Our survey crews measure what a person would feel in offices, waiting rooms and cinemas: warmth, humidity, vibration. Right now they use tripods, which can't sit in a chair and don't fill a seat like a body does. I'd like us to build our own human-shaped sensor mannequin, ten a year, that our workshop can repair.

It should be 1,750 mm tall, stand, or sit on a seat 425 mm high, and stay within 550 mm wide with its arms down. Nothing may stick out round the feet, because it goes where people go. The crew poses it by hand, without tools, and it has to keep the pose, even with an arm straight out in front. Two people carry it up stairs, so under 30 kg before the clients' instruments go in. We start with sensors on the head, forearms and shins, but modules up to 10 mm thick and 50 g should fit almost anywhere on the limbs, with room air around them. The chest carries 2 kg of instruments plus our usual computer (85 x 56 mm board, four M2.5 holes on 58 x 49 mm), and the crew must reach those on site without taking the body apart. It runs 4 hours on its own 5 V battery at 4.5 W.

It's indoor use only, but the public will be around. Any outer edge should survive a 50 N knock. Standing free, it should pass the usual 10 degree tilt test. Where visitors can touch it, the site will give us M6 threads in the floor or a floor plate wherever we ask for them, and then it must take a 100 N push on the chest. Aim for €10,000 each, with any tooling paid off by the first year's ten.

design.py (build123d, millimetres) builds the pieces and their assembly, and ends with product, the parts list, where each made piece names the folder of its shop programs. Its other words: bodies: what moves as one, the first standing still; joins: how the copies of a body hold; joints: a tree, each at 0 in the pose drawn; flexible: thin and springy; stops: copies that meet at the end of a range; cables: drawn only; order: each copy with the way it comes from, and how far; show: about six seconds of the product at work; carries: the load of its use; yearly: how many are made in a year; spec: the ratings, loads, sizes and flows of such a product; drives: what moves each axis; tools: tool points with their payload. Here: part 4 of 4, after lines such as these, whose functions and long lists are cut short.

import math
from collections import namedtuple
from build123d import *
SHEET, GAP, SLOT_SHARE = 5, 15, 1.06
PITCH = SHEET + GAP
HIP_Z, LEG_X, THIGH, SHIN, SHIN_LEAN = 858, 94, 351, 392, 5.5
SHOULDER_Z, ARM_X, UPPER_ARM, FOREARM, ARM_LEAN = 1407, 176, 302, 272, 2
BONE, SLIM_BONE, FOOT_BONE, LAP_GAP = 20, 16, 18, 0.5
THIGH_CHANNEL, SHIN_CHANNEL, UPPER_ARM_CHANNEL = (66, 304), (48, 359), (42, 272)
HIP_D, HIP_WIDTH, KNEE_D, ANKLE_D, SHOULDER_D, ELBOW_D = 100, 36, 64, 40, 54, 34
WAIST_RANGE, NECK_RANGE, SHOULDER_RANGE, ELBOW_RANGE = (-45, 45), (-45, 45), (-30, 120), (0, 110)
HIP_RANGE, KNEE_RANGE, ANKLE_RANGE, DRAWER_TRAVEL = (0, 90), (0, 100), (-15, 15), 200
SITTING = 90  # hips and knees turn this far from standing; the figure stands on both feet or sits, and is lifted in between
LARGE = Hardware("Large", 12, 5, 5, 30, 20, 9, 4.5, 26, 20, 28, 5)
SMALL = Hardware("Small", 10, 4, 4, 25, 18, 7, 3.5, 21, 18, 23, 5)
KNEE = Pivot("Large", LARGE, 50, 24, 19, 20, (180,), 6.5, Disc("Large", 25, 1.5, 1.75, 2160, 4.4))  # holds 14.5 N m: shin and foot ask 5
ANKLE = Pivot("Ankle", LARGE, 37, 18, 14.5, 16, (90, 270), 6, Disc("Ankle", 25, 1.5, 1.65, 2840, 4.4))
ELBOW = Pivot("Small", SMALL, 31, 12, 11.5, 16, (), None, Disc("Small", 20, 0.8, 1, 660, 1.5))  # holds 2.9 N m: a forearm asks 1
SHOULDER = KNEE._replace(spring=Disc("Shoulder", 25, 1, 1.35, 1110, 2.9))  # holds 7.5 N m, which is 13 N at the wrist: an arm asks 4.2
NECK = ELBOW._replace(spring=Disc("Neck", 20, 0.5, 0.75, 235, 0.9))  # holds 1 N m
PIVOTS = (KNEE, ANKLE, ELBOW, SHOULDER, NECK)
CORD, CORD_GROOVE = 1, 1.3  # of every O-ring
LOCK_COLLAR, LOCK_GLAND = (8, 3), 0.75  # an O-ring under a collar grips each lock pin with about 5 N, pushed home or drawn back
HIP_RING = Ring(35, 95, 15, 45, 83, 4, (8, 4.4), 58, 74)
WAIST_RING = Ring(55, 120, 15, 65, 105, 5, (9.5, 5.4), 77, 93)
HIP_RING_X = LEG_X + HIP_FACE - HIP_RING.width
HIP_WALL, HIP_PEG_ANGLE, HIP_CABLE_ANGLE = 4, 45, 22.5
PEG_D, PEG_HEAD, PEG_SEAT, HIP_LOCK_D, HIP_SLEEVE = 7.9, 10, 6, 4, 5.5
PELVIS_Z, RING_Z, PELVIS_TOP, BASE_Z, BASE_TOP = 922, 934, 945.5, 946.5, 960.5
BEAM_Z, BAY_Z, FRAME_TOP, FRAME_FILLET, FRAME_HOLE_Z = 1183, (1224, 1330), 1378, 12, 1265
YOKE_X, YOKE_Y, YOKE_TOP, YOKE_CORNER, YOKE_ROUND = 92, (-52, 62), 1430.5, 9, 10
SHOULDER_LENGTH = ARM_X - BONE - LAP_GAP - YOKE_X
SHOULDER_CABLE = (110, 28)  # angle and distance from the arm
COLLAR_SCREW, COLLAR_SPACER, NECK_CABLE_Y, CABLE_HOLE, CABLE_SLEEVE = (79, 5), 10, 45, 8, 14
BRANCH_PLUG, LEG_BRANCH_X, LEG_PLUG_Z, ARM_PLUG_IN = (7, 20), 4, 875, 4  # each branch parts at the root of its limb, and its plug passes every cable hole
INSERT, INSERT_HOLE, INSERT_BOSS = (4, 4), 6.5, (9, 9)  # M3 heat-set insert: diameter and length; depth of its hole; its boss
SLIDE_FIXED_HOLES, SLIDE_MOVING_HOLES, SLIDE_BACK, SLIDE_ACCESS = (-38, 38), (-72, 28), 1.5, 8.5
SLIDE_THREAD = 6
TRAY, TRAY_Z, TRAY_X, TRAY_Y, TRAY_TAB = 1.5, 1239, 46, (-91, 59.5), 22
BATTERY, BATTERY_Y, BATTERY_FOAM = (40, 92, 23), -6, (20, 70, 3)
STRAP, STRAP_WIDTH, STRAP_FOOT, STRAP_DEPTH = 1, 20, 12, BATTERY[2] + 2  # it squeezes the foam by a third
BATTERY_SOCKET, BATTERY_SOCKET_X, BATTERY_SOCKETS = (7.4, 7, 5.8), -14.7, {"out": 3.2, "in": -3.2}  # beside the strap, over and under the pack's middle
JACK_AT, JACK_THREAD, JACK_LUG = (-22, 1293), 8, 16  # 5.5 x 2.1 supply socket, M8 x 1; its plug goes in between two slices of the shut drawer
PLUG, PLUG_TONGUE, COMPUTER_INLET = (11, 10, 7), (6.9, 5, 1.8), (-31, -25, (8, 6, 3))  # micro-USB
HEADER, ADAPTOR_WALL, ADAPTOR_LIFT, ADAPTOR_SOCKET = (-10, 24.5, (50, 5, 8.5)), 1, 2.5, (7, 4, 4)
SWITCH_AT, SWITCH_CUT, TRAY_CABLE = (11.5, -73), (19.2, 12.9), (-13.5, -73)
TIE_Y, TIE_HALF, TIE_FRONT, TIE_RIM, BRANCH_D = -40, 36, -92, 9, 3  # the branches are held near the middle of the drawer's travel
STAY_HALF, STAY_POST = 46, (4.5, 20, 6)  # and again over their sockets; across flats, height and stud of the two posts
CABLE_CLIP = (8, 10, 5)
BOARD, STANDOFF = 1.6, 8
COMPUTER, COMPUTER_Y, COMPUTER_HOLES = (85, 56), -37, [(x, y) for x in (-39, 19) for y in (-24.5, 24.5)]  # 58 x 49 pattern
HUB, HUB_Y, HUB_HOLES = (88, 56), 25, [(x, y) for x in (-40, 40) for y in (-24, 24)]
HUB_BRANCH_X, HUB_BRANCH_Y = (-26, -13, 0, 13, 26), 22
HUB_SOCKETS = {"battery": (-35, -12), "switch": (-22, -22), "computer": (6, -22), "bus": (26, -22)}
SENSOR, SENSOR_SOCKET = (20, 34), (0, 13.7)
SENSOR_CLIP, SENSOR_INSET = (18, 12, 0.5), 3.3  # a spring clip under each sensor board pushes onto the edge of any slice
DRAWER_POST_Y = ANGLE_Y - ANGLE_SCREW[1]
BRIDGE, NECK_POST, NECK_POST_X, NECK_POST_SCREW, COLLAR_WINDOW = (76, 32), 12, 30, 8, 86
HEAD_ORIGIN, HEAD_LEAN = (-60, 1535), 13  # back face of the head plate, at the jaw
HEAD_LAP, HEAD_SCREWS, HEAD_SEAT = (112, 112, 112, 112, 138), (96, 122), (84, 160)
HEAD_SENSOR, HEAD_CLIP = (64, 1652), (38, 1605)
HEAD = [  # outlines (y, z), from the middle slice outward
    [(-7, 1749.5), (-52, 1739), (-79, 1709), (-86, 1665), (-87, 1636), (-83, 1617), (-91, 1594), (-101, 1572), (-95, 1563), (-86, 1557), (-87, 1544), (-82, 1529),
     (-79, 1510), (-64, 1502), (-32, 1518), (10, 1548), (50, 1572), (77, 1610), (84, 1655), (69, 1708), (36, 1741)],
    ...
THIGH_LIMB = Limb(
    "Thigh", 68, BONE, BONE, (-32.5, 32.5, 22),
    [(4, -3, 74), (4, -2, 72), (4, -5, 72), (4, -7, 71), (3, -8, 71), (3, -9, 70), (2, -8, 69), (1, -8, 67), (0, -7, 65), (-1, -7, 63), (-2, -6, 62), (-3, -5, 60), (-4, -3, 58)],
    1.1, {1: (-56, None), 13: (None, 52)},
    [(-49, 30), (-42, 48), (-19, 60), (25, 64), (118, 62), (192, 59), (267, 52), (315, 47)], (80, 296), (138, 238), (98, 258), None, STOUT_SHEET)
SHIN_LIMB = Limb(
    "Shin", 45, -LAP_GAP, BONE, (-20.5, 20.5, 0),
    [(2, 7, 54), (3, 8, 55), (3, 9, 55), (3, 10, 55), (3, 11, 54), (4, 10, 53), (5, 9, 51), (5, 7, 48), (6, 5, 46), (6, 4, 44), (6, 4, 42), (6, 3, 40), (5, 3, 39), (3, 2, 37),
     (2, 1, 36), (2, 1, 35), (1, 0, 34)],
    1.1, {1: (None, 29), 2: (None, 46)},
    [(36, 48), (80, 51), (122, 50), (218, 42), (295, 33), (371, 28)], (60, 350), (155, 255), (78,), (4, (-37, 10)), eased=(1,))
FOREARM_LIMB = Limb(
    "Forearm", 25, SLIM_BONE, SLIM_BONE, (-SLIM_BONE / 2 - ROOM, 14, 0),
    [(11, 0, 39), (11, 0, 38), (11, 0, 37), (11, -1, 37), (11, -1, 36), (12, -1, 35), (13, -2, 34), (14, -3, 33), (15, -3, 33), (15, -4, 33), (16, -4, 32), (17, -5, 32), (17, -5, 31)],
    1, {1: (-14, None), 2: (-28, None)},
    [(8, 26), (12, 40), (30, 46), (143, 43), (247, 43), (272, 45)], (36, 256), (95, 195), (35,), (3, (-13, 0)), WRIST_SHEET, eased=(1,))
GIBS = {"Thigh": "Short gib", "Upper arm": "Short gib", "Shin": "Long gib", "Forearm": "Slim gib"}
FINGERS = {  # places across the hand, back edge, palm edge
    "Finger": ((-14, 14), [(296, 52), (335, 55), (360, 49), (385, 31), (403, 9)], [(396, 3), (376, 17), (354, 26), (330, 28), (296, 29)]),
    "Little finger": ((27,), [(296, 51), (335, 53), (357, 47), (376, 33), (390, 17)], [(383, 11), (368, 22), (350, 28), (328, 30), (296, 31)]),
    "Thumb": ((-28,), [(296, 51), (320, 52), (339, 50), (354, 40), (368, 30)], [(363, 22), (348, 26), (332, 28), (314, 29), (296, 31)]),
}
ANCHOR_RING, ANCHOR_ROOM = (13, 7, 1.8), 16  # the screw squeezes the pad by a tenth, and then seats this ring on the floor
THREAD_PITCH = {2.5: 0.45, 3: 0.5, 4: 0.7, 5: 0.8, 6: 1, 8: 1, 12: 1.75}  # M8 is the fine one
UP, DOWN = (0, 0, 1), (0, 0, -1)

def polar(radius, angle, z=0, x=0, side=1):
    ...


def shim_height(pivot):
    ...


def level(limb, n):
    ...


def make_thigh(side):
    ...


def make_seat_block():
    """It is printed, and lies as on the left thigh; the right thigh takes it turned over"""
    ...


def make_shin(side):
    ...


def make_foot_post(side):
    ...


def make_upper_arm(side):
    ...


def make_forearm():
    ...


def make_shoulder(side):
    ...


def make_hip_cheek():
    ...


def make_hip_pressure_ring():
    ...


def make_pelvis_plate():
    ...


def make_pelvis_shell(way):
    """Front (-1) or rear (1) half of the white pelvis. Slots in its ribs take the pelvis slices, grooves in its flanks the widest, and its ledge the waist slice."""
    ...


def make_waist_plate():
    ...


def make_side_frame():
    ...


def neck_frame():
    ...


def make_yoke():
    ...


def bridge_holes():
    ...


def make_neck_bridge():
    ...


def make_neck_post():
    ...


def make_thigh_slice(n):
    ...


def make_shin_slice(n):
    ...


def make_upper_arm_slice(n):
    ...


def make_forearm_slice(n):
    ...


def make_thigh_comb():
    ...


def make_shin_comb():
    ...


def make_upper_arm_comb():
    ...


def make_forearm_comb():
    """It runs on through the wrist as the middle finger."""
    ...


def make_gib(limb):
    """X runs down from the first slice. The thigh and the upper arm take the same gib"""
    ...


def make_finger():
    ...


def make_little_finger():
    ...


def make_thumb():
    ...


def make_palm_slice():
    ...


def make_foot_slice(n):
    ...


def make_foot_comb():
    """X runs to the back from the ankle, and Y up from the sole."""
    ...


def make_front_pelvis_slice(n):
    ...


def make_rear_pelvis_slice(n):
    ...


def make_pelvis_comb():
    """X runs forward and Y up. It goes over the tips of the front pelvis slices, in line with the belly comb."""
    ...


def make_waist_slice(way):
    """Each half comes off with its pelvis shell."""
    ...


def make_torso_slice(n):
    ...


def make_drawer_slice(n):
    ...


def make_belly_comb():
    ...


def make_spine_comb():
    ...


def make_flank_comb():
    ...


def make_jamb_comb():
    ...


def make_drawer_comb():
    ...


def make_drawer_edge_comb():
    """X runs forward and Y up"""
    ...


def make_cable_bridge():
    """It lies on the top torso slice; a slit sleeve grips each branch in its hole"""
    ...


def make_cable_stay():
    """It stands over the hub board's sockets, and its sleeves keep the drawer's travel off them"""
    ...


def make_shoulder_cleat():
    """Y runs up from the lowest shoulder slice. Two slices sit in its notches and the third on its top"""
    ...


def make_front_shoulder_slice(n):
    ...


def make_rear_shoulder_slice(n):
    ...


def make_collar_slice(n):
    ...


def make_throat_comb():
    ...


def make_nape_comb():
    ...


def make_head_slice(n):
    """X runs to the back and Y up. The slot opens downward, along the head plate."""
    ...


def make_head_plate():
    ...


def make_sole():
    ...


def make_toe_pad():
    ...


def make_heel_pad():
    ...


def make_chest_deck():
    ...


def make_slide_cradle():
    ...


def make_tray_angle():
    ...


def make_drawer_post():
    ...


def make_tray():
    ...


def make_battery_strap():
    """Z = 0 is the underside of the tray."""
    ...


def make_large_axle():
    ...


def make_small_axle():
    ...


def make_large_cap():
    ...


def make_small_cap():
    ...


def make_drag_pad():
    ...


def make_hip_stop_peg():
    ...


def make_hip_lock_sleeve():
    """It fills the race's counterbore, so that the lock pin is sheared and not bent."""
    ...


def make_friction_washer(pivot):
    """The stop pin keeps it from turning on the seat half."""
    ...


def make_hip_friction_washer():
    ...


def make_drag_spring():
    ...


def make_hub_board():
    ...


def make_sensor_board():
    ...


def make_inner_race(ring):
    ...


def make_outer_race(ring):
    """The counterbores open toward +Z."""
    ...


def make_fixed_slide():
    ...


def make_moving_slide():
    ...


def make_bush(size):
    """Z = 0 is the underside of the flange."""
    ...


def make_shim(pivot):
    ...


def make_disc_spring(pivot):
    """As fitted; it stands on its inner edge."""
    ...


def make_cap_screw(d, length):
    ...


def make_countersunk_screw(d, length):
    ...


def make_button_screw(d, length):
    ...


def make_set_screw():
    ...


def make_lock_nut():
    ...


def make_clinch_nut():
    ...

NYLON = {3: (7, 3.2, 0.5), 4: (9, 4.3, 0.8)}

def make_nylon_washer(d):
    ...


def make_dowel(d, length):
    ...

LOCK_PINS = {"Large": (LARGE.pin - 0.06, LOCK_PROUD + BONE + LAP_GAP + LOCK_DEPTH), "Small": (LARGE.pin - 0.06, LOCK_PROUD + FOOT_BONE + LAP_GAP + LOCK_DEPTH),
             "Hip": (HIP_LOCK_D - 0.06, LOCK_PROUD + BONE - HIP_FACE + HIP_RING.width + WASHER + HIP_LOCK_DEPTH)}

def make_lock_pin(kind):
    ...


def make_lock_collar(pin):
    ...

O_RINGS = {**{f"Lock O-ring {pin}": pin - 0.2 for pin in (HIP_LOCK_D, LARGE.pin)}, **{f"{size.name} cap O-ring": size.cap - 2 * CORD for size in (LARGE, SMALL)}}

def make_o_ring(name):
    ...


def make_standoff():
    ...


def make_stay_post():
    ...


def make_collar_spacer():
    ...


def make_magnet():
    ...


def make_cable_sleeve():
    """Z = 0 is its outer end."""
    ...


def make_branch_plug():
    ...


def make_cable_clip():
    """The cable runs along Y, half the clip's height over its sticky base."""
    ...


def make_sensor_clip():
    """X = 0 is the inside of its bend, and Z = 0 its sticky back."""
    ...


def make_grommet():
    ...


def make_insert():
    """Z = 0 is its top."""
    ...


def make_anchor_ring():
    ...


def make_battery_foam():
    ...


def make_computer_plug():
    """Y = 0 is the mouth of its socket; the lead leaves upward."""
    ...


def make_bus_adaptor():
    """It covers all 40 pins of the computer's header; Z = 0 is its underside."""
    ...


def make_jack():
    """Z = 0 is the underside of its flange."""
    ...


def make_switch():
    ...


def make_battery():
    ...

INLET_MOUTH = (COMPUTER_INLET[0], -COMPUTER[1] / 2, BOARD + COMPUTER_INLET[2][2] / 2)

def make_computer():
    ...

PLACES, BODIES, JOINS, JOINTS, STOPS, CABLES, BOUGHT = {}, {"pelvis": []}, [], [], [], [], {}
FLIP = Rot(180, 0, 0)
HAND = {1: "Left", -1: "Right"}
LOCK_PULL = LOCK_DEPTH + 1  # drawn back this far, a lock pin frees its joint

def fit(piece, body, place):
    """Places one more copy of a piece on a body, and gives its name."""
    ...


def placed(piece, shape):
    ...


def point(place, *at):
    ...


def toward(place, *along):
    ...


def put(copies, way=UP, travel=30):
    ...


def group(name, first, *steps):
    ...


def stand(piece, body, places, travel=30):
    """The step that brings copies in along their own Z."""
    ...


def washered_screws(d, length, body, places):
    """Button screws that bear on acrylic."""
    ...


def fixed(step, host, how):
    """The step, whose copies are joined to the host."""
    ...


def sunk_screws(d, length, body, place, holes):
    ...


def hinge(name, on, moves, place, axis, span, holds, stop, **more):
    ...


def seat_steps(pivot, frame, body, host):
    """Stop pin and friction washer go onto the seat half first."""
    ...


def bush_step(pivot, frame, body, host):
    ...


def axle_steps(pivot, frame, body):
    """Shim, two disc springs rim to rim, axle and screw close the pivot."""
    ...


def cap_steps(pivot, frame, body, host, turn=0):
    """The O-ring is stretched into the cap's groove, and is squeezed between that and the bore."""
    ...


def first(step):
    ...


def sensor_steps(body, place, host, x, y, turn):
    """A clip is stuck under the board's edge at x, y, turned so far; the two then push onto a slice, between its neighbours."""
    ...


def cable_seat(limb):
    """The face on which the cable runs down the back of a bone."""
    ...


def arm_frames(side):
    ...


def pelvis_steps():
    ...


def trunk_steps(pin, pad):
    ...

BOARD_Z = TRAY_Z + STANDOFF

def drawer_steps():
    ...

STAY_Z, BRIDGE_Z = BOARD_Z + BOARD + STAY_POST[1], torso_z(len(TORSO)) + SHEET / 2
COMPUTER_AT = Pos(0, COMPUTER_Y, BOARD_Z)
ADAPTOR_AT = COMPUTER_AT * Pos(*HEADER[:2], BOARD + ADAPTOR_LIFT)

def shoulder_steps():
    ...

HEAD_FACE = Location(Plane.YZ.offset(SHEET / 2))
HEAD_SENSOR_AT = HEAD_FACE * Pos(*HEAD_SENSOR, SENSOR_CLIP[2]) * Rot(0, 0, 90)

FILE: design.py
def head_steps(yoke):
    neck = Pos(0, 0, FRAME_TOP) * Location(neck_frame())
    bridge_at, plate_at = neck * FLIP, Pos(0, *HEAD_ORIGIN) * Rot(90 - HEAD_LEAN, 0, 0)
    bridge, plate_copy = fit("Neck bridge", "head", bridge_at), fit("Head plate", "head", plate_at)
    posts = [fit("Neck post", "head", Location(Plane.YZ.offset(x - NECK_POST / 2))) for x in (NECK_POST_X, -NECK_POST_X)]
    slices = [fit(f"Head slice {abs(k) + 1}", "head", Location(Plane.YZ.offset(k * PITCH - SHEET / 2))) for k in sorted(range(1 - len(HEAD), len(HEAD)), key=abs)]
    JOINS.extend([copy, plate_copy, "glue"] for copy in slices)
    seat, up = seat_steps(NECK, neck, "torso", yoke), toward(plate_at, 0, 1, 0)
    hinge("neck", "torso", "head", neck, UP, NECK_RANGE, [first(seat[1]), bridge], [first(seat[0]), bridge])
    return [*seat, group("neck", bridge, bush_step(NECK, neck, "head", bridge), put(posts), sunk_screws(4, 30, "head", bridge_at, bridge_holes())), put("@neck", UP, 70),
            *axle_steps(NECK, neck, "torso"), *cap_steps(NECK, neck, "head", bridge),
            group("head", plate_copy, put(slices[0], up, 250), fixed(stand("Cable clip", "head", [HEAD_FACE * Pos(*HEAD_CLIP, 0)], 10), slices[0], "glue"), put(slices[1:], up, 250)),
            put("@head", toward(plate_at, *UP), 200), *washered_screws(4, 16, "head", [plate_at * Pos(x, s, SHEET) for x in (-NECK_POST_X, NECK_POST_X) for s in HEAD_SCREWS]),
            *sensor_steps("head", HEAD_SENSOR_AT, slices[0], 0, -SENSOR[1] / 2, 90)]


ORDER, WAIST_PIN, WAIST_PAD = pelvis_steps()
ORDER += trunk_steps(WAIST_PIN, WAIST_PAD) + drawer_steps()
SHOULDER_ORDER, YOKE_COPY = shoulder_steps()
ORDER += SHOULDER_ORDER + head_steps(YOKE_COPY)


# ================================================================ cables
# 5 V, 3 A: battery pack -> hub board (fuse) -> rocker switch -> hub board -> the computer's own fused inlet, by cores of 0.33 mm2 (AWG 22), for JST XH contacts.
# 3.3 V, 0.3 A: the hub board's regulator feeds the five sensor boards, each by a four-core branch with its own I2C channel.
# The computer reads the hub's channel switch by the bus lead and its adaptor. There is no motor, brake or encoder, and so no stop button.
WIRE_D, BUS_D, PAIR_D = 1.6, 2.4, 2.6
CORES = {WIRE_D: 1, PAIR_D: 2, BUS_D: 3, BRANCH_D: 4}


def cable(d, finish, *corners):
    """A cable that runs straight from corner to corner and rounds each; a corner is (body, point)."""
    points = [Vector(at) for _, at in corners]
    ways = [(b - a).normalized() for a, b in zip(points, points[1:])]
    through = [(corners[0][0], points[0], ways[0])]
    for (body, _), at, before, after in zip(corners[1:], points[1:], ways, ways[1:]):
        reach = max(3.3 * d * math.tan(math.radians(before.get_angle(after)) / 2), d)
        through += [(body, at - before * reach, before), (body, at + after * reach, after)]
    through.append((corners[-1][0], points[-1], ways[-1]))
    CABLES.append({"d": d, "cores": CORES[d], "finish": finish, "through": [[body, [round(v, 2) for v in at], [round(v, 3) for v in way]] for body, at, way in through]})


def run(body, frame, side, *points):
    return [(body, point(frame, side * x, y, z)) for x, y, z in points]


def from_hub(x):
    """The branch rises from its socket through the cable stay to the cable bridge, in a bow that is long enough for the open drawer."""
    y, z = HUB_Y + HUB_BRANCH_Y, BOARD_Z + BOARD
    return [*run("drawer", Pos(), 1, (x, y, z + 4), (x, y, STAY_Z + SHEET), (x, y, STAY_Z + 47)),
            *run("torso", Pos(), 1, (x, TIE_Y, BRIDGE_Z - 48), (x, TIE_Y, BRIDGE_Z + SHEET - CABLE_SLEEVE), (x, TIE_Y, FRAME_TOP + 8))]

def to_sensor(limb, frame, side, body, x, y):
    """From behind the bone, at x and y, round into the socket of the limb's sensor board."""
    n, (u, v) = limb.sensor
    z, turn = SHEET / 2 + SENSOR_CLIP[2] - level(limb, n) + BOARD + 2, v + SENSOR[1] / 2 + 14
    return run(body, frame, side, (x, y, z), (x, turn, z), (u, turn, z), (u, v + SENSOR_SOCKET[1], z))


CHANNEL_Y = cable_seat(THIGH_LIMB) + CABLE_CLIP[2] / 2
PLUG_ENDS = (BRANCH_PLUG[1] / 2 - 1, BRANCH_PLUG[1] / 2 + 1)  # the two halves of a branch end here, on the contacts


def leg_branch(side):
    hand, x = HAND[side].lower(), HUB_BRANCH_X[2 + side]
    hip, knee = Pos(side * LEG_X, 0, HIP_Z), Pos(side * LEG_X, 0, HIP_Z - THIGH) * Rot(SHIN_LEAN, 0, 0)
    outlet = lambda r: (BONE / 2, r * math.sin(math.radians(HIP_CABLE_ANGLE)), -r * math.cos(math.radians(HIP_CABLE_ANGLE)))
    shin_x = -LAP_GAP - BONE / 2
    cable(BRANCH_D, "light grey plastic", *from_hub(x),
          *run("torso", Pos(), side, (abs(x), 44, FRAME_TOP + 8), (19, 68, FRAME_TOP - 30), (19, 68, BEAM_Z - 30), (LEG_BRANCH_X, 0, BASE_TOP + 70), (LEG_BRANCH_X, 0, BASE_TOP)),
          *run("pelvis", Pos(), side, (LEG_BRANCH_X, 0, LEG_PLUG_Z + PLUG_ENDS[1])))
    cable(BRANCH_D, "light grey plastic", *run("pelvis", Pos(), side, (LEG_BRANCH_X, 0, LEG_PLUG_Z + PLUG_ENDS[0]), (LEG_BRANCH_X, 0, HIP_Z), (HIP_RING_X, 0, HIP_Z)),
          *run(f"{hand} thigh", hip, side, outlet(0), outlet(HIP_D / 2 + 8), (BONE / 2, CHANNEL_Y, -THIGH_CHANNEL[0] - 20), (BONE / 2, CHANNEL_Y, 22 - THIGH_CHANNEL[1]), (5, 24, 38 - THIGH)),
          *run(f"{hand} shin", knee, side, (shin_x, 46, 0), (shin_x, 16, -42), (shin_x, CHANNEL_Y, -64)),
          *to_sensor(SHIN_LIMB, knee, side, f"{hand} shin", shin_x, CHANNEL_Y))


def arm_branch(side):
    hand, x, (shoulder, elbow), (angle, inward) = HAND[side].lower(), HUB_BRANCH_X[2 + 2 * side], arm_frames(side), SHOULDER_CABLE
    outlet = lambda r: (YOKE_X + SHOULDER_LENGTH - inward, r * math.sin(math.radians(angle)), SHOULDER_Z - r * math.cos(math.radians(angle)))
    arm_x, fore_x, behind = -LAP_GAP - BONE / 2, SLIM_BONE / 2, cable_seat(FOREARM_LIMB) + CABLE_CLIP[2] / 2
    near, far = [(YOKE_X + ARM_PLUG_IN + end, 0, SHOULDER_Z) for end in PLUG_ENDS]
    cable(BRANCH_D, "light grey plastic", *from_hub(x), *run("torso", Pos(), side, (60, 0, SHOULDER_Z), near))
    cable(BRANCH_D, "light grey plastic", *run("torso", Pos(), side, far, outlet(0), outlet(SHOULDER_D / 2 + 38)),
          *run(f"{hand} upper arm", shoulder, side, (arm_x - 4, 62, -16), (arm_x, 14, -23), (arm_x, CHANNEL_Y, -62), (arm_x, CHANNEL_Y, 22 - UPPER_ARM_CHANNEL[1]), (arm_x, 15, 21 - UPPER_ARM)),
          *run(f"{hand} forearm", elbow, side, (arm_x, 46, 8), (0, 46, -14), (fore_x, behind, -14)),
          *to_sensor(FOREARM_LIMB, elbow, side, f"{hand} forearm", fore_x, behind))


def head_branch():
    socket, (x, y, z) = point(HEAD_SENSOR_AT, *SENSOR_SOCKET, BOARD + 2), point(HEAD_FACE, *HEAD_CLIP, CABLE_CLIP[2] / 2)
    near, far = [(0, NECK_CABLE_Y, YOKE_TOP + end) for end in PLUG_ENDS]
    cable(BRANCH_D, "light grey plastic", *from_hub(HUB_BRANCH_X[2]), *run("torso", Pos(), 1, (0, NECK_CABLE_Y, FRAME_TOP + 8), near))
    cable(BRANCH_D, "light grey plastic", *run("torso", Pos(), 1, far, (0, NECK_CABLE_Y, YOKE_TOP + 30)),
          *run("head", Pos(), 1, (x + 2, y + 22, z - 85), (x + 1, y, z - 45), (x, y, z - 12), (x, y, socket[2]), socket))


def drawer_leads():
    top, (hole_x, hole_y), (jack_x, jack_z) = BOARD_Z + BOARD, TRAY_CABLE, JACK_AT
    lead = lambda d, finish, *points: cable(d, finish, *run("drawer", Pos(), 1, *points))
    socket = lambda name, z, aside=0: (HUB_SOCKETS[name][0] + aside, HUB_Y + HUB_SOCKETS[name][1], top + z)
    pack = lambda name, y=BATTERY_Y - BATTERY[1] / 2 - BATTERY_SOCKET[1]: (BATTERY_SOCKET_X, y, TRAY_Z - STRAP_DEPTH + BATTERY[2] / 2 + BATTERY_SOCKETS[name])
    ahead, behind, jack_y = hole_y - 1.4, hole_y + 1.4, DRAWER_POST_Y + 8
    lead(PAIR_D, "black plastic", pack("in"), pack("in", ahead), (BATTERY_SOCKET_X, ahead, top + 2), (jack_x, ahead, top + 16), (jack_x, jack_y + 11, jack_z - 15),
         (jack_x, jack_y + 11, jack_z), (jack_x, jack_y, jack_z))
    lead(PAIR_D, "black plastic", pack("out"), pack("out", behind), (BATTERY_SOCKET_X, behind, top + 23), socket("battery", 23), socket("battery", 4))
    for way in (-1, 1):
        x, y, pin = hole_x + 1.8, hole_y + way, (SWITCH_AT[0] - way * 3.5, SWITCH_AT[1])
        lead(WIRE_D, "red plastic", (*pin, TRAY_Z - 15), (*pin, TRAY_Z - 25 + way), (x, y, TRAY_Z - 25 + way), (x, y, top + 27 - way),
             socket("switch", 27 - way, way * 1.25), socket("switch", 4, way * 1.25))
    plug = point(COMPUTER_AT * Pos(*INLET_MOUTH), 0, -PLUG[1] / 2, PLUG[2] / 2)
    lead(PAIR_D, "black plastic", socket("computer", 4), socket("computer", 18), (*plug[:2], top + 18), plug)
    adaptor = point(ADAPTOR_AT, 0, 0, HEADER[2][2] + ADAPTOR_SOCKET[2])
    lead(BUS_D, "light grey plastic", socket("bus", 4), socket("bus", 31), (*adaptor[:2], top + 31), adaptor)


for branch_side in (1, -1):
    leg_branch(branch_side)
    arm_branch(branch_side)
head_branch()
drawer_leads()


def made(name, material, finish, **more):
    return {name: {"folder": name.lower().replace(" ", "_"), "material": material, "finish": finish, **more}}


def all_made(names, material, finish):
    return {name: entry for each in names for name, entry in made(each, material, finish).items()}


SMOKE = "#a9a9a9 clear"
ACRYLIC = [name for name in PLACES if " slice" in name or name.endswith("comb") or name in FINGERS] + ["Cable bridge", "Cable stay", "Shoulder cleat"]
ALUMINIUM = [f"{hand} {bone}" for hand in HAND.values() for bone in ("thigh", "shin", "foot post", "upper arm", "shoulder")] + ["Forearm", "Hip cheek", "Pelvis plate", "Waist plate", "Shoulder yoke", "Neck bridge", "Chest deck", "Drawer post", "Sole"]


def race_threads(ring):
    return [{"male": False, "d": ring.screw, "pitch": THREAD_PITCH[ring.screw], "from": polar(ring.inner_circle / 2, a), "to": polar(ring.inner_circle / 2, a, ring.width)} for a in range(0, 360, 45)]


def sitting_down():
    """The lifted figure has both legs folded and pinned for a seat, and is then pinned for standing again. The seat is left out"""
    both = lambda values: {f"{hand.lower()} {joint}": value for hand in HAND.values() for joint, value in values.items()}
    pins = lambda pull: {"move": both({f"{joint} lock": pull for joint in ("hip", "knee", "ankle front", "ankle rear")}), "seconds": 0.15}
    legs = lambda hip, knee, ankle, seconds, **arms: {"move": both({"hip": hip, "knee": knee, "ankle": ankle, **arms}), "seconds": seconds}
    return [pins(LOCK_PULL), legs(14, 28, 14, 0.3), legs(SITTING, SITTING, 0, 0.8), pins(0), {"move": {"neck": 35}, "seconds": 0.3}, {"move": {"neck": 0}, "seconds": 0.3},
            pins(LOCK_PULL), legs(14, 28, 14, 0.8), legs(0, 0, 0, 0.4, shoulder=0, elbow=0), pins(0)]


HIP_RING_NAME, WAIST_RING_NAME = "crossed-roller ring bearing THK RU66, 35 x 95 x 15, sealed", "crossed-roller ring bearing THK RU85, 55 x 120 x 15, sealed"
ARM_LOCKS = ["left shoulder lock", "right shoulder lock"]
SLIDE_NAME = f"telescopic ball slide, double type, 27 x 19 x 200, stroke {DRAWER_TRAVEL}, with end stops and a tapped outer member"

if __name__ == "__main__":
    assembly = Compound(children=[
        *placed("Ankle friction washer", make_friction_washer(ANKLE)),  # Ankle friction washer
        *placed("Battery strap", make_battery_strap()),  # Battery strap
        *placed("Chest deck", make_chest_deck()),  # Chest deck
        *placed("Drag pad", make_drag_pad()),  # Drag pad
        *placed("Drag spring", make_drag_spring()),  # Drag spring
        *placed("Drawer post", make_drawer_post()),  # Drawer post
        *placed("Forearm", make_forearm()),  # Forearm
        *placed("Front pelvis shell", make_pelvis_shell(-1)),  # Front pelvis shell
        *placed("Head plate", make_head_plate()),  # Head plate
        *placed("Heel pad", make_heel_pad()),  # Heel pad
        *placed("Hip cheek", make_hip_cheek()),  # Hip cheek
        *placed("Hip friction washer", make_hip_friction_washer()),  # Hip friction washer
        *placed("Hip lock sleeve", make_hip_lock_sleeve()),  # Hip lock sleeve
        *placed("Hip pressure ring", make_hip_pressure_ring()),  # Hip pressure ring
        *placed("Hip stop peg", make_hip_stop_peg()),  # Hip stop peg
        *placed("Hub board", make_hub_board()),  # Hub board
        *placed("Large axle", make_large_axle()),  # Large axle
        *placed("Large cap", make_large_cap()),  # Large cap
        *placed("Large friction washer", make_friction_washer(KNEE)),  # Large friction washer
        *placed("Left foot post", make_foot_post(1)),  # Left foot post
        *placed("Left shin", make_shin(1)),  # Left shin
        *placed("Left shoulder", make_shoulder(1)),  # Left shoulder
        *placed("Left thigh", make_thigh(1)),  # Left thigh
        *placed("Left upper arm", make_upper_arm(1)),  # Left upper arm
        *placed("Long gib", make_gib(SHIN_LIMB)),  # Long gib
        *placed("Neck bridge", make_neck_bridge()),  # Neck bridge
        *placed("Neck post", make_neck_post()),  # Neck post
        *placed("Pelvis plate", make_pelvis_plate()),  # Pelvis plate
        *placed("Rear pelvis shell", make_pelvis_shell(1)),  # Rear pelvis shell
        *placed("Right foot post", make_foot_post(-1)),  # Right foot post
        *placed("Right shin", make_shin(-1)),  # Right shin
        *placed("Right shoulder", make_shoulder(-1)),  # Right shoulder
        *placed("Right thigh", make_thigh(-1)),  # Right thigh
        *placed("Right upper arm", make_upper_arm(-1)),  # Right upper arm
        *placed("Seat block", make_seat_block()),  # Seat block
        *placed("Sensor board", make_sensor_board()),  # Sensor board
        *placed("Short gib", make_gib(THIGH_LIMB)),  # Short gib
        *placed("Shoulder yoke", make_yoke()),  # Shoulder yoke
        *placed("Side frame", make_side_frame()),  # Side frame
        *placed("Slide cradle", make_slide_cradle()),  # Slide cradle
        *placed("Slim gib", make_gib(FOREARM_LIMB)),  # Slim gib
        *placed("Small axle", make_small_axle()),  # Small axle
        *placed("Small cap", make_small_cap()),  # Small cap
        *placed("Small friction washer", make_friction_washer(ELBOW)),  # Small friction washer
        *placed("Sole", make_sole()),  # Sole
        *placed("Toe pad", make_toe_pad()),  # Toe pad
        *placed("Tray", make_tray()),  # Tray
        *placed("Tray angle", make_tray_angle()),  # Tray angle
        *placed("Waist plate", make_waist_plate()),  # Waist plate
        *placed("Belly comb", make_belly_comb()),  # Belly comb
        *placed("Cable bridge", make_cable_bridge()),  # Cable bridge
        *placed("Cable stay", make_cable_stay()),  # Cable stay
        *placed("Collar slice 1", make_collar_slice(1)),  # Collar slice 1
        *placed("Collar slice 2", make_collar_slice(2)),  # Collar slice 2
        *placed("Collar slice 3", make_collar_slice(3)),  # Collar slice 3
        *placed("Drawer comb", make_drawer_comb()),  # Drawer comb
        *placed("Drawer edge comb", make_drawer_edge_comb()),  # Drawer edge comb
        *placed("Drawer slice 1", make_drawer_slice(1)),  # Drawer slice 1
        *placed("Drawer slice 2", make_drawer_slice(2)),  # Drawer slice 2
        *placed("Drawer slice 3", make_drawer_slice(3)),  # Drawer slice 3
        *placed("Drawer slice 4", make_drawer_slice(4)),  # Drawer slice 4
        *placed("Drawer slice 5", make_drawer_slice(5)),  # Drawer slice 5
        *placed("Drawer slice 6", make_drawer_slice(6)),  # Drawer slice 6
        *placed("Drawer slice 7", make_drawer_slice(7)),  # Drawer slice 7
        *placed("Finger", make_finger()),  # Finger
        *placed("Flank comb", make_flank_comb()),  # Flank comb
        *placed("Foot comb", make_foot_comb()),  # Foot comb
        *placed("Foot slice 1", make_foot_slice(1)),  # Foot slice 1
        *placed("Foot slice 2", make_foot_slice(2)),  # Foot slice 2
        *placed("Foot slice 3", make_foot_slice(3)),  # Foot slice 3
        *placed("Foot slice 4", make_foot_slice(4)),  # Foot slice 4
        *placed("Forearm comb", make_forearm_comb()),  # Forearm comb
        *placed("Forearm slice 1", make_forearm_slice(1)),  # Forearm slice 1
        *placed("Forearm slice 2", make_forearm_slice(2)),  # Forearm slice 2
        *placed("Forearm slice 3", make_forearm_slice(3)),  # Forearm slice 3
        *placed("Forearm slice 4", make_forearm_slice(4)),  # Forearm slice 4
        *placed("Forearm slice 5", make_forearm_slice(5)),  # Forearm slice 5
        *placed("Forearm slice 6", make_forearm_slice(6)),  # Forearm slice 6
        *placed("Forearm slice 7", make_forearm_slice(7)),  # Forearm slice 7
        *placed("Forearm slice 8", make_forearm_slice(8)),  # Forearm slice 8
        *placed("Forearm slice 9", make_forearm_slice(9)),  # Forearm slice 9
        *placed("Forearm slice 10", make_forearm_slice(10)),  # Forearm slice 10
        *placed("Forearm slice 11", make_forearm_slice(11)),  # Forearm slice 11
        *placed("Forearm slice 12", make_forearm_slice(12)),  # Forearm slice 12
        *placed("Forearm slice 13", make_forearm_slice(13)),  # Forearm slice 13
        *placed("Front pelvis slice 1", make_front_pelvis_slice(1)),  # Front pelvis slice 1
        *placed("Front pelvis slice 2", make_front_pelvis_slice(2)),  # Front pelvis slice 2
        *placed("Front pelvis slice 3", make_front_pelvis_slice(3)),  # Front pelvis slice 3
        *placed("Front pelvis slice 4", make_front_pelvis_slice(4)),  # Front pelvis slice 4
        *placed("Front pelvis slice 5", make_front_pelvis_slice(5)),  # Front pelvis slice 5
        *placed("Front pelvis slice 6", make_front_pelvis_slice(6)),  # Front pelvis slice 6
        *placed("Front shoulder slice 1", make_front_shoulder_slice(1)),  # Front shoulder slice 1
        *placed("Front shoulder slice 2", make_front_shoulder_slice(2)),  # Front shoulder slice 2
        *placed("Front shoulder slice 3", make_front_shoulder_slice(3)),  # Front shoulder slice 3
        *placed("Front waist slice", make_waist_slice(-1)),  # Front waist slice
        *placed("Head slice 1", make_head_slice(1)),  # Head slice 1
        *placed("Head slice 2", make_head_slice(2)),  # Head slice 2
        *placed("Head slice 3", make_head_slice(3)),  # Head slice 3
        *placed("Head slice 4", make_head_slice(4)),  # Head slice 4
        *placed("Head slice 5", make_head_slice(5)),  # Head slice 5
        *placed("Jamb comb", make_jamb_comb()),  # Jamb comb
        *placed("Little finger", make_little_finger()),  # Little finger
        *placed("Nape comb", make_nape_comb()),  # Nape comb
        *placed("Palm slice", make_palm_slice()),  # Palm slice
        *placed("Pelvis comb", make_pelvis_comb()),  # Pelvis comb
        *placed("Rear pelvis slice 1", make_rear_pelvis_slice(1)),  # Rear pelvis slice 1
        *placed("Rear pelvis slice 2", make_rear_pelvis_slice(2)),  # Rear pelvis slice 2
        *placed("Rear pelvis slice 3", make_rear_pelvis_slice(3)),  # Rear pelvis slice 3
        *placed("Rear pelvis slice 4", make_rear_pelvis_slice(4)),  # Rear pelvis slice 4
        *placed("Rear pelvis slice 5", make_rear_pelvis_slice(5)),  # Rear pelvis slice 5
        *placed("Rear pelvis slice 6", make_rear_pelvis_slice(6)),  # Rear pelvis slice 6
        *placed("Rear shoulder slice 1", make_rear_shoulder_slice(1)),  # Rear shoulder slice 1
        *placed("Rear shoulder slice 2", make_rear_shoulder_slice(2)),  # Rear shoulder slice 2
        *placed("Rear shoulder slice 3", make_rear_shoulder_slice(3)),  # Rear shoulder slice 3
        *placed("Rear waist slice", make_waist_slice(1)),  # Rear waist slice
        *placed("Shin comb", make_shin_comb()),  # Shin comb
        *placed("Shin slice 1", make_shin_slice(1)),  # Shin slice 1
        *placed("Shin slice 2", make_shin_slice(2)),  # Shin slice 2
        *placed("Shin slice 3", make_shin_slice(3)),  # Shin slice 3
        *placed("Shin slice 4", make_shin_slice(4)),  # Shin slice 4
        *placed("Shin slice 5", make_shin_slice(5)),  # Shin slice 5
        *placed("Shin slice 6", make_shin_slice(6)),  # Shin slice 6
        *placed("Shin slice 7", make_shin_slice(7)),  # Shin slice 7
        *placed("Shin slice 8", make_shin_slice(8)),  # Shin slice 8
        *placed("Shin slice 9", make_shin_slice(9)),  # Shin slice 9
        *placed("Shin slice 10", make_shin_slice(10)),  # Shin slice 10
        *placed("Shin slice 11", make_shin_slice(11)),  # Shin slice 11
        *placed("Shin slice 12", make_shin_slice(12)),  # Shin slice 12
        *placed("Shin slice 13", make_shin_slice(13)),  # Shin slice 13
        *placed("Shin slice 14", make_shin_slice(14)),  # Shin slice 14
        *placed("Shin slice 15", make_shin_slice(15)),  # Shin slice 15
        *placed("Shin slice 16", make_shin_slice(16)),  # Shin slice 16
        *placed("Shin slice 17", make_shin_slice(17)),  # Shin slice 17
        *placed("Shoulder cleat", make_shoulder_cleat()),  # Shoulder cleat
        *placed("Spine comb", make_spine_comb()),  # Spine comb
        *placed("Thigh comb", make_thigh_comb()),  # Thigh comb
        *placed("Thigh slice 1", make_thigh_slice(1)),  # Thigh slice 1
        *placed("Thigh slice 2", make_thigh_slice(2)),  # Thigh slice 2
        *placed("Thigh slice 3", make_thigh_slice(3)),  # Thigh slice 3
        *placed("Thigh slice 4", make_thigh_slice(4)),  # Thigh slice 4
        *placed("Thigh slice 5", make_thigh_slice(5)),  # Thigh slice 5
        *placed("Thigh slice 6", make_thigh_slice(6)),  # Thigh slice 6
        *placed("Thigh slice 7", make_thigh_slice(7)),  # Thigh slice 7
        *placed("Thigh slice 8", make_thigh_slice(8)),  # Thigh slice 8
        *placed("Thigh slice 9", make_thigh_slice(9)),  # Thigh slice 9
        *placed("Thigh slice 10", make_thigh_slice(10)),  # Thigh slice 10
        *placed("Thigh slice 11", make_thigh_slice(11)),  # Thigh slice 11
        *placed("Thigh slice 12", make_thigh_slice(12)),  # Thigh slice 12
        *placed("Thigh slice 13", make_thigh_slice(13)),  # Thigh slice 13
        *placed("Throat comb", make_throat_comb()),  # Throat comb
        *placed("Thumb", make_thumb()),  # Thumb
        *placed("Torso slice 1", make_torso_slice(1)),  # Torso slice 1
        *placed("Torso slice 2", make_torso_slice(2)),  # Torso slice 2
        *placed("Torso slice 3", make_torso_slice(3)),  # Torso slice 3
        *placed("Torso slice 4", make_torso_slice(4)),  # Torso slice 4
        *placed("Torso slice 5", make_torso_slice(5)),  # Torso slice 5
        *placed("Torso slice 6", make_torso_slice(6)),  # Torso slice 6
        *placed("Torso slice 7", make_torso_slice(7)),  # Torso slice 7
        *placed("Torso slice 8", make_torso_slice(8)),  # Torso slice 8
        *placed("Torso slice 9", make_torso_slice(9)),  # Torso slice 9
        *placed("Torso slice 10", make_torso_slice(10)),  # Torso slice 10
        *placed("Torso slice 11", make_torso_slice(11)),  # Torso slice 11
        *placed("Torso slice 12", make_torso_slice(12)),  # Torso slice 12
        *placed("Torso slice 13", make_torso_slice(13)),  # Torso slice 13
        *placed("Torso slice 14", make_torso_slice(14)),  # Torso slice 14
        *placed("Torso slice 15", make_torso_slice(15)),  # Torso slice 15
        *placed("Torso slice 16", make_torso_slice(16)),  # Torso slice 16
        *placed("Torso slice 17", make_torso_slice(17)),  # Torso slice 17
        *placed("Torso slice 18", make_torso_slice(18)),  # Torso slice 18
        *placed("Torso slice 19", make_torso_slice(19)),  # Torso slice 19
        *placed("Torso slice 20", make_torso_slice(20)),  # Torso slice 20
        *placed("Torso slice 21", make_torso_slice(21)),  # Torso slice 21
        *placed("Upper arm comb", make_upper_arm_comb()),  # Upper arm comb
        *placed("Upper arm slice 1", make_upper_arm_slice(1)),  # Upper arm slice 1
        *placed("Upper arm slice 2", make_upper_arm_slice(2)),  # Upper arm slice 2
        *placed("Upper arm slice 3", make_upper_arm_slice(3)),  # Upper arm slice 3
        *placed("Upper arm slice 4", make_upper_arm_slice(4)),  # Upper arm slice 4
        *placed("Upper arm slice 5", make_upper_arm_slice(5)),  # Upper arm slice 5
        *placed("Upper arm slice 6", make_upper_arm_slice(6)),  # Upper arm slice 6
        *placed("Upper arm slice 7", make_upper_arm_slice(7)),  # Upper arm slice 7
        *placed("Upper arm slice 8", make_upper_arm_slice(8)),  # Upper arm slice 8
        *placed("Upper arm slice 9", make_upper_arm_slice(9)),  # Upper arm slice 9
        *placed("Upper arm slice 10", make_upper_arm_slice(10)),  # Upper arm slice 10
        *placed("Upper arm slice 11", make_upper_arm_slice(11)),  # Upper arm slice 11
        *placed("Upper arm slice 12", make_upper_arm_slice(12)),  # Upper arm slice 12
        *placed("Upper arm slice 13", make_upper_arm_slice(13)),  # Upper arm slice 13
        *placed("Anchor ring", make_anchor_ring()),  # Anchor ring
        *placed("Ankle disc spring", make_disc_spring(ANKLE)),  # Ankle disc spring
        *placed("Ankle shim", make_shim(ANKLE)),  # Ankle shim
        *placed("Battery foam", make_battery_foam()),  # Battery foam
        *placed("Battery pack", make_battery()),  # Battery pack
        *placed("Branch plug", make_branch_plug()),  # Branch plug
        *placed("Bus adaptor", make_bus_adaptor()),  # Bus adaptor
        *placed("Button screw M2.5x6", make_button_screw(2.5, 6)),  # Button screw M2.5x6
        *placed("Button screw M2.5x10", make_button_screw(2.5, 10)),  # Button screw M2.5x10
        *placed("Button screw M3x5", make_button_screw(3, 5)),  # Button screw M3x5
        *placed("Button screw M3x8", make_button_screw(3, 8)),  # Button screw M3x8
        *placed("Button screw M3x12", make_button_screw(3, 12)),  # Button screw M3x12
        *placed("Button screw M3x20", make_button_screw(3, 20)),  # Button screw M3x20
        *placed("Button screw M4x6", make_button_screw(4, 6)),  # Button screw M4x6
        *placed("Button screw M4x8", make_button_screw(4, 8)),  # Button screw M4x8
        *placed("Button screw M4x16", make_button_screw(4, 16)),  # Button screw M4x16
        *placed("Button screw M5x16", make_button_screw(5, 16)),  # Button screw M5x16
        *placed("Cable clip", make_cable_clip()),  # Cable clip
        *placed("Cable sleeve", make_cable_sleeve()),  # Cable sleeve
        *placed("Cap screw M4x16", make_cap_screw(4, 16)),  # Cap screw M4x16
        *placed("Cap screw M4x18", make_cap_screw(4, 18)),  # Cap screw M4x18
        *placed("Cap screw M4x20", make_cap_screw(4, 20)),  # Cap screw M4x20
        *placed("Cap screw M4x40", make_cap_screw(4, 40)),  # Cap screw M4x40
        *placed("Cap screw M5x20", make_cap_screw(5, 20)),  # Cap screw M5x20
        *placed("Cap screw M5x25", make_cap_screw(5, 25)),  # Cap screw M5x25
        *placed("Cap screw M5x30", make_cap_screw(5, 30)),  # Cap screw M5x30
        *placed("Catch magnet", make_magnet()),  # Catch magnet
        *placed("Clinch nut M3", make_clinch_nut()),  # Clinch nut M3
        *placed("Collar spacer", make_collar_spacer()),  # Collar spacer
        *placed("Computer", make_computer()),  # Computer
        *placed("Computer plug", make_computer_plug()),  # Computer plug
        *placed("Countersunk screw M3x20", make_countersunk_screw(3, 20)),  # Countersunk screw M3x20
        *placed("Countersunk screw M3x25", make_countersunk_screw(3, 25)),  # Countersunk screw M3x25
        *placed("Countersunk screw M4x20", make_countersunk_screw(4, 20)),  # Countersunk screw M4x20
        *placed("Countersunk screw M4x25, thread lock", make_countersunk_screw(4, 25)),  # Countersunk screw M4x25, thread lock
        *placed("Countersunk screw M4x30", make_countersunk_screw(4, 30)),  # Countersunk screw M4x30
        *placed("Countersunk screw M5x20", make_countersunk_screw(5, 20)),  # Countersunk screw M5x20
        *placed("Countersunk screw M5x30", make_countersunk_screw(5, 30)),  # Countersunk screw M5x30
        *placed("Countersunk screw M5x30, thread lock", make_countersunk_screw(5, 30)),  # Countersunk screw M5x30, thread lock
        *placed("Dowel 4x10", make_dowel(4, 10)),  # Dowel 4x10
        *placed("Dowel 5x16", make_dowel(5, 16)),  # Dowel 5x16
        *placed("Dowel 5x20", make_dowel(5, 20)),  # Dowel 5x20
        *placed("Dowel 6x16", make_dowel(6, 16)),  # Dowel 6x16
        *placed("Dowel 6x20", make_dowel(6, 20)),  # Dowel 6x20
        *placed("Drag screw", make_set_screw()),  # Drag screw
        *placed("Grommet", make_grommet()),  # Grommet
        *placed("Hip lock pin", make_lock_pin("Hip")),  # Hip lock pin
        *placed("Hip ring inner race", make_inner_race(HIP_RING)),  # Hip ring inner race
        *placed("Hip ring outer race", make_outer_race(HIP_RING)),  # Hip ring outer race
        *placed("Insert M3", make_insert()),  # Insert M3
        *placed("Large bush", make_bush(LARGE)),  # Large bush
        *placed("Large cap O-ring", make_o_ring("Large cap O-ring")),  # Large cap O-ring
        *placed("Large disc spring", make_disc_spring(KNEE)),  # Large disc spring
        *placed("Large lock pin", make_lock_pin("Large")),  # Large lock pin
        *placed("Large shim", make_shim(KNEE)),  # Large shim
        *placed("Lock collar 4", make_lock_collar(HIP_LOCK_D)),  # Lock collar 4
        *placed("Lock collar 5", make_lock_collar(LARGE.pin)),  # Lock collar 5
        *placed("Lock nut M3", make_lock_nut()),  # Lock nut M3
        *placed("Lock O-ring 4", make_o_ring("Lock O-ring 4")),  # Lock O-ring 4
        *placed("Lock O-ring 5", make_o_ring("Lock O-ring 5")),  # Lock O-ring 5
        *placed("Neck disc spring", make_disc_spring(NECK)),  # Neck disc spring
        *placed("Neck shim", make_shim(NECK)),  # Neck shim
        *placed("Nylon washer M3", make_nylon_washer(3)),  # Nylon washer M3
        *placed("Nylon washer M4", make_nylon_washer(4)),  # Nylon washer M4
        *placed("Rocker switch", make_switch()),  # Rocker switch
        *placed("Sensor clip", make_sensor_clip()),  # Sensor clip
        *placed("Shoulder disc spring", make_disc_spring(SHOULDER)),  # Shoulder disc spring
        *placed("Shoulder shim", make_shim(SHOULDER)),  # Shoulder shim
        *placed("Slide fixed member", make_fixed_slide()),  # Slide fixed member
        *placed("Slide moving member", make_moving_slide()),  # Slide moving member
        *placed("Small bush", make_bush(SMALL)),  # Small bush
        *placed("Small cap O-ring", make_o_ring("Small cap O-ring")),  # Small cap O-ring
        *placed("Small disc spring", make_disc_spring(ELBOW)),  # Small disc spring
        *placed("Small lock pin", make_lock_pin("Small")),  # Small lock pin
        *placed("Small shim", make_shim(ELBOW)),  # Small shim
        *placed("Standoff", make_standoff()),  # Standoff
        *placed("Stay post", make_stay_post()),  # Stay post
        *placed("Supply socket", make_jack()),  # Supply socket
        *placed("Waist ring inner race", make_inner_race(WAIST_RING)),  # Waist ring inner race
        *placed("Waist ring outer race", make_outer_race(WAIST_RING)),  # Waist ring outer race
    ])

product = {
    "name": "Sensor mannequin",
    "yearly": 10,
    "pieces": {
        **all_made(ACRYLIC, "acrylic", SMOKE),
        **made("Head plate", "acrylic", "white plastic"),
        **all_made(ALUMINIUM, "aluminium 6061-T6", "white paint"),
        **made("Hip pressure ring", "aluminium 6061-T6", "#55585c anodised aluminium"),
        **made("Tray angle", "aluminium 6063-T6", "aluminium"),
        **all_made(["Slide cradle", "Battery strap"], "aluminium 5052-H32", "aluminium"),
        **made("Tray", "steel DC01", "white paint"),
        **all_made(["Side frame", "Neck post", "Large cap", "Small cap", "Drag pad", *GIBS.values()], "acetal (POM)", "white plastic"),
        **all_made(["Front pelvis shell", "Rear pelvis shell", "Seat block"], "PA12", "white plastic"),
        **all_made(["Toe pad", "Heel pad"], "rubber EPDM", "light grey rubber"),
        **all_made(["Large axle", "Small axle", "Hip lock sleeve"], "stainless steel 303", "stainless steel"),
        **made("Hip stop peg", "alloy steel 42CrMo4", "blackened steel"),
        **all_made([f"{size} friction washer" for size in ("Large", "Ankle", "Small", "Hip")], "phenolic laminate", "#b9b2a2 plastic"),
        **made("Drag spring", "spring steel", "steel"),
        **all_made(["Hub board", "Sensor board"], "FR4", "black plastic"),
        **BOUGHT,
        **{f"{kind} lock pin": {"bought": f"hardened headed pin, sold as an ejector pin, ground to {d:g} x {length:g}, 60 HRC", "material": "tool steel O1", "finish": "steel",
                                "grams": round(0.0062 * d * d * length + 1, 1)} for kind, (d, length) in LOCK_PINS.items()},
        **{f"Lock collar {pin}": {"bought": f"aluminium spacer {LOCK_COLLAR[0]} x {pin + 0.2:g} x {LOCK_COLLAR[1]}", "material": "aluminium 6061-T6", "finish": "aluminium", "grams": 0.3}
           for pin in (HIP_LOCK_D, LARGE.pin)},
        **{name: {"bought": f"ORING {bore:g}x{CORD}", "material": "rubber NBR"} for name, bore in O_RINGS.items()},
        **{f"Nylon washer M{d}": {"bought": f"NYLON M{d}"} for d in NYLON},
        "Lock nut M3": {"bought": "ISO10511 M3"},
        "Clinch nut M3": {"bought": "CLINCH M3"},
        "Drag screw": {"bought": "ISO4026 M12x10"},
        "Standoff": {"bought": "STANDOFF M2.5x8"},
        "Catch magnet": {"bought": "MAGNET 10x3"},
        "Supply socket": {"bought": "JACK 5.5x2.1"},
        "Rocker switch": {"bought": "SWITCH rocker"},
        "Grommet": {"bought": "rubber grommet, bore 7, for a hole of 10 in 1.5 sheet", "material": "rubber", "finish": "black rubber", "grams": 0.4},
        "Insert M3": {"bought": f"INSERT M3x{INSERT[1]}"},
        "Anchor ring": {"bought": f"shim washer DIN 988 {ANCHOR_RING[1]} x {ANCHOR_RING[0]} x {ANCHOR_RING[2]}", "material": "stainless steel 304", "finish": "stainless steel", "grams": 1.3},
        "Cable sleeve": {"bought": "slit silicone cable sleeve 8.2 x 3 x 14", "material": "silicone", "finish": "white rubber", "grams": 0.7},
        "Cable clip": {"bought": "self-adhesive cable clip for a cable of 3", "material": "PA6", "finish": "white plastic", "grams": 0.2},
        "Sensor clip": {"bought": "self-adhesive spring clip 12 x 18, for panels of 4 to 6", "material": "stainless spring steel 301", "finish": "stainless steel", "grams": 2, "flexible": True},
        "Battery foam": {"bought": "self-adhesive EPDM foam 20 x 70 x 3", "material": "foam", "finish": "black rubber", "grams": 0.5},
        "Computer plug": {"bought": "angled micro-USB plug of a power lead, 5 V 2.5 A", "material": "PVC", "finish": "black plastic", "grams": 2},
        "Bus adaptor": {"bought": "40-way header adaptor with a keyed I2C socket", "material": "PA6", "finish": "black plastic", "grams": 5},
        "Branch plug": {"bought": "keyed in-line plug and socket, 4 poles, 7 x 20", "material": "PA6", "finish": "white plastic", "grams": 1},
        "Stay post": {"bought": "hexagon spacer M2.5 x 20, with a stud and a thread", "material": "brass C360", "finish": "steel", "grams": 2.8,
                      "threads": [{"male": male, "d": 2.5, "pitch": THREAD_PITCH[2.5], "from": [0, 0, start], "to": [0, 0, start - length]}
                                  for male, start, length in ((True, 0, STAY_POST[2]), (False, STAY_POST[1], STANDOFF))]},
        "Collar spacer": {"bought": "nylon spacer 7 x 3.2 x 10", "material": "PA6", "finish": "white plastic", "grams": 0.4},
        "Large bush": {"bought": "polymer flanged bush iglidur GFM-1214-09", "material": "PA6-GF30", "finish": "dark grey plastic", "grams": 0.8},
        "Small bush": {"bought": "polymer flanged bush iglidur GFM-1012-07", "material": "PA6-GF30", "finish": "dark grey plastic", "grams": 0.6},
        **{f"{p.spring.name} shim": {"bought": f"shim washer DIN 988 {p.size.axle} x {p.size.axle + 6} x {shim_height(p):g}", "material": "spring steel", "finish": "steel",
                                     "grams": shim_height(p)} for p in PIVOTS},
        **{f"{p.spring.name} disc spring": {"bought": f"disc spring DIN 2093 {p.spring.outside} x {p.size.axle + 0.2:g} x {p.spring.thickness:g}, {p.spring.newtons} N as fitted",
                                            "material": "spring steel", "finish": "blackened steel", "grams": p.spring.grams} for p in PIVOTS},
        "Hip ring inner race": {"bought": HIP_RING_NAME, "material": "bearing steel 100Cr6", "finish": "steel", "grams": 250, "threads": race_threads(HIP_RING)},
        "Hip ring outer race": {"bought": HIP_RING_NAME, "material": "bearing steel 100Cr6", "finish": "steel", "grams": 370},
        "Waist ring inner race": {"bought": WAIST_RING_NAME, "material": "bearing steel 100Cr6", "finish": "steel", "grams": 370, "threads": race_threads(WAIST_RING)},

        "Waist ring outer race": {"bought": WAIST_RING_NAME, "material": "bearing steel 100Cr6", "finish": "steel", "grams": 610},
        "Slide fixed member": {"bought": SLIDE_NAME, "material": "steel DC01", "finish": "zinc steel", "grams": 150,
                               "threads": [{"male": False, "d": 4, "pitch": THREAD_PITCH[4], "from": [0, y, 0], "to": [-SLIDE_THREAD, y, 0]} for y in SLIDE_FIXED_HOLES]},
        "Slide moving member": {"bought": SLIDE_NAME, "material": "steel DC01", "finish": "zinc steel", "grams": 150},
        "Battery pack": {"bought": "battery pack 5 V 3 A, 24 Wh, with keyed 2-pole input and output, pass-through charger, protection and thermistor", "material": "ABS", "finish": "white plastic", "grams": 135},
        "Computer": {"bought": "single-board computer Raspberry Pi 3 B+, 5 V 4 W, with Wi-Fi", "material": "FR4", "finish": "#3c4a42 plastic", "grams": 50},
    },
    "bodies": BODIES,
    "joins": JOINS,
    "joints": JOINTS,
    "stops": STOPS,
    "drives": [],  # every joint is set by hand
    "cables": CABLES,
    "order": ORDER,
    "tools": [{"on": "Tray-1", "at": [0, COMPUTER_Y / 2, TRAY_Z + TRAY], "payload_kg": 2}],
    "carries": [{"on": ["Tray-1"], "newtons": 20}],
    "show": [{"move": dict.fromkeys(ARM_LOCKS, LOCK_PULL), "seconds": 0.1},
             {"move": {"waist": 30, "neck": -35, "left shoulder": 85, "left elbow": 40, "right shoulder": -22, "right elbow": 70}, "seconds": 1},
             {"move": {"waist": 0, "neck": 0, "left shoulder": 15, "left elbow": 85, "right shoulder": 15, "right elbow": 85, "chest": DRAWER_TRAVEL}, "seconds": 1},
             {"move": {"chest": 0}, "seconds": 0.6}, *sitting_down(), {"move": dict.fromkeys(ARM_LOCKS, 0), "seconds": 0.1}],
    "spec": {"size": [None, None, 1750], "grams": 22000, "volts": 5, "watts": 4.5, "run_hours": 4},
}
